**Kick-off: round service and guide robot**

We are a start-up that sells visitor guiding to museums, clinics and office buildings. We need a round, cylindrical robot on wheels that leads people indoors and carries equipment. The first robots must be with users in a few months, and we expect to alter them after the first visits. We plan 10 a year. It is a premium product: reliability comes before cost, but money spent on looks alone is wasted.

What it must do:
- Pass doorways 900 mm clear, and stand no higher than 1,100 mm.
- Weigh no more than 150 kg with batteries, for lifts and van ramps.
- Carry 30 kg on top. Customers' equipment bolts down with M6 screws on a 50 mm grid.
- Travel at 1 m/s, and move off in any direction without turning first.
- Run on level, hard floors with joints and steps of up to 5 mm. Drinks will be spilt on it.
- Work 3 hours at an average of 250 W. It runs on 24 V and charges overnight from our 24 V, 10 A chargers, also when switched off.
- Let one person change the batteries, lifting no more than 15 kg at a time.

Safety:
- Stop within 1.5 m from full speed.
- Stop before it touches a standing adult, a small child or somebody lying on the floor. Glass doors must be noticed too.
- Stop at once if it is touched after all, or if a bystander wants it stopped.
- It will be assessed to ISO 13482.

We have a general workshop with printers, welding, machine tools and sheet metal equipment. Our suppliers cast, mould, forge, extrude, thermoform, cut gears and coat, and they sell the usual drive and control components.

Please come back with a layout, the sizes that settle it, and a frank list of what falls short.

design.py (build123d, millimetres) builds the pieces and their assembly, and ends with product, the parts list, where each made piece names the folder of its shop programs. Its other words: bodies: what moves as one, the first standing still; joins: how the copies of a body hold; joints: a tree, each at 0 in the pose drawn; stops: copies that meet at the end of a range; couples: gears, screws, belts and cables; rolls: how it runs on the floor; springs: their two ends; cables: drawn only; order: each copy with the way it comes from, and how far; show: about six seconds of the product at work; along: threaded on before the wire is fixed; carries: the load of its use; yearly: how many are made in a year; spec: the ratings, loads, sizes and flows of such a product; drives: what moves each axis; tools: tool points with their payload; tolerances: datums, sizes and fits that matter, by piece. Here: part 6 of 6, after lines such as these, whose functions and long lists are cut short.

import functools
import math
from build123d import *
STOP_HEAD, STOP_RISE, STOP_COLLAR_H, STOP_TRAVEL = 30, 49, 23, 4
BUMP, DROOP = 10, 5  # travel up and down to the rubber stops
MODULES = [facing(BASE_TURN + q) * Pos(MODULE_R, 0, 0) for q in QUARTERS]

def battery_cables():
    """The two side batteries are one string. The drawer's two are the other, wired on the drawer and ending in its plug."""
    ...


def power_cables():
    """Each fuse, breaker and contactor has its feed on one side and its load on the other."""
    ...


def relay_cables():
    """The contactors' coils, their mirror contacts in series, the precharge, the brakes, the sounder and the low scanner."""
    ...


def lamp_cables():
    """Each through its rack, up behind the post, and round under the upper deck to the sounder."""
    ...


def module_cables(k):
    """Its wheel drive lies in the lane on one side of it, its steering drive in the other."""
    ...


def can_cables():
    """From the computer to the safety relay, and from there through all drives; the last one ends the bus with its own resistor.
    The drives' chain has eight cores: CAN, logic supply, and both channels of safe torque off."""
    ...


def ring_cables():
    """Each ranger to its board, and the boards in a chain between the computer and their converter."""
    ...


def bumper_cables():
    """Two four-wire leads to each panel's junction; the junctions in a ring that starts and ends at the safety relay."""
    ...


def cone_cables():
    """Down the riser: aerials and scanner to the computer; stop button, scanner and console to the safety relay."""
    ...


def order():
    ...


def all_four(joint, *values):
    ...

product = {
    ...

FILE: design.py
    # Battery rail, 24 V 44 Ah: two strings of two batteries, each with a 40 A fuse in its link, on an insulated bolt; all lugs have boots. One string stands in the side
    #   bays, the other on the drawer, behind its plug. 10 mm2 through the 60 A fuse and the isolator to the busbar under breakers 2 to 5. Minus goes to the bus block;
    #   neither pole touches the frame.
    # Drive rail, 24 V 50 A: breaker 2, the two contactors in series, the bus block, and 2 x 2.5 mm2 behind 20 A to each of the eight servo drives (10 A, 25 A peak).
    #   At a reset the relay first checks that both mirror contacts are closed, so that a welded contactor blocks it. Then it fills the drives' links (4 mF) through the
    #   precharge unit, with 2.4 A at most, and closes the contactors when the drives report 95% of the battery's voltage: they make some 40 A.
    #   Wheel motor (8 A, 16 A peak) and its encoder: the motor and encoder sockets of the drive on the module's one side.
    #   Steering motor (6 A, 11 A peak), its absolute encoder and the home switch that checks it: the motor, encoder and switch sockets of the drive on its other side.
    # Logic rail, 12 V 5 A: breaker 4 and the logic converter feed the computer, and this the fan. Scanner data, both aerials and the safety relay's CAN go to the computer.
    # Sensor rail, 5 V 2 A: breaker 3 and the sensor converter feed four boards in a chain with their RS-485; each has six ultrasonic and four infrared rangers.
    # Safety rail, 24 V 10 A: breaker 5 and the battery guard feed the safety relay and, through its 4 A outputs, both scanners, the contactors' coils, the drives' logic,
    #   the sounder with its lamps, and the eight brakes (0.4 A each, through the brake box, which has no other feed). Drives and encoders stay awake in every stop.
    #   Under 21 V the guard and both converters cut off, and nothing drains the batteries any more.
    #   Speed: 1.13 m/s only from straight ahead to 70 degrees left, where the low scanner (71 above the floor) and the upper one both watch a field that ends 1.3 m beyond
    #   the bumpers; the robot stops in 1.1 m. Elsewhere in the upper scanner's view: 0.1 m/s, with the drives' torque limited to 130 N in all, as the ribbons leave gaps.
    #   It never drives toward the 108 degrees that this scanner's back wall hides, but turns on the spot first. Nothing mutes the scanners.
    #   Ramps are 0.8 m/s2 with soft ends, half of the 1.65 that unloads a wheel when laden. The brakes alone give 1.7 m/s2 laden; it tips at 3.1.
    #   Scanners: the drives ramp down, then torque off and brakes. Two seconds after the fields are clear, and with the sounder going for those, it goes on by itself.
    #   Any stop button (all three are in series), a ribbon, or a break in the ribbons' four-wire ring: torque off, brakes and both contactors at once; it stands after 0.45 m from full speed, and after 6 mm
    #   from 0.1 m/s. These need the console's reset button. If a ribbon stays pressed, holding that button backs the robot 100 mm along its last path, at 0.05 m/s.
    #   Signals: the four lamps, fed by the sounder's flasher, burn when it is on and flash when it moves or is about to; the reset button is lit while it waits for a reset.
    #   Brake release: the console's key switch is only a two-channel input. While it is held, and all stop buttons are out, the relay keeps the torque off and opens
    #   the brakes; a key that is found closed at a reset is a fault. Without any power, each brake is opened by its own lever, behind the band panels.
    # Charge rail, 24 V 16 A: breaker 1, ahead of the isolator, feeds only the socket behind the port. It charges at 10 A with the robot switched off; a plug in it
    #   inhibits the drives.
    "cables": [
        *battery_cables(), *power_cables(), *relay_cables(), *[one for k in range(len(MODULES)) for one in module_cables(k)], *can_cables(), *ring_cables(),
        *bumper_cables(), *cone_cables(), *lamp_cables()],
    "order": order(),
    "show": [
        {"move": {"roll": 700}, "seconds": 1.7},
        {"move": all_four("steer", 90), "seconds": 0.7},
        {"move": all_four("steer", 180), "seconds": 0.7},
        {"move": all_four("suspension", BUMP, 0), "seconds": 0.4},
        {"move": {**all_four("suspension", 0), **all_four("steer", 360)}, "seconds": 1},
        {"move": {"roll": 550}, "seconds": 1.5},
        {"move": {"stop": STOP_TRAVEL}, "seconds": 0.3}],
    "carries": [{"on": ["Lid-1"], "newtons": 300}],
    "spec": {"size": [780, 780, 985], "grams": 120000, "volts": 24, "watts": 250, "run_hours": 3}}
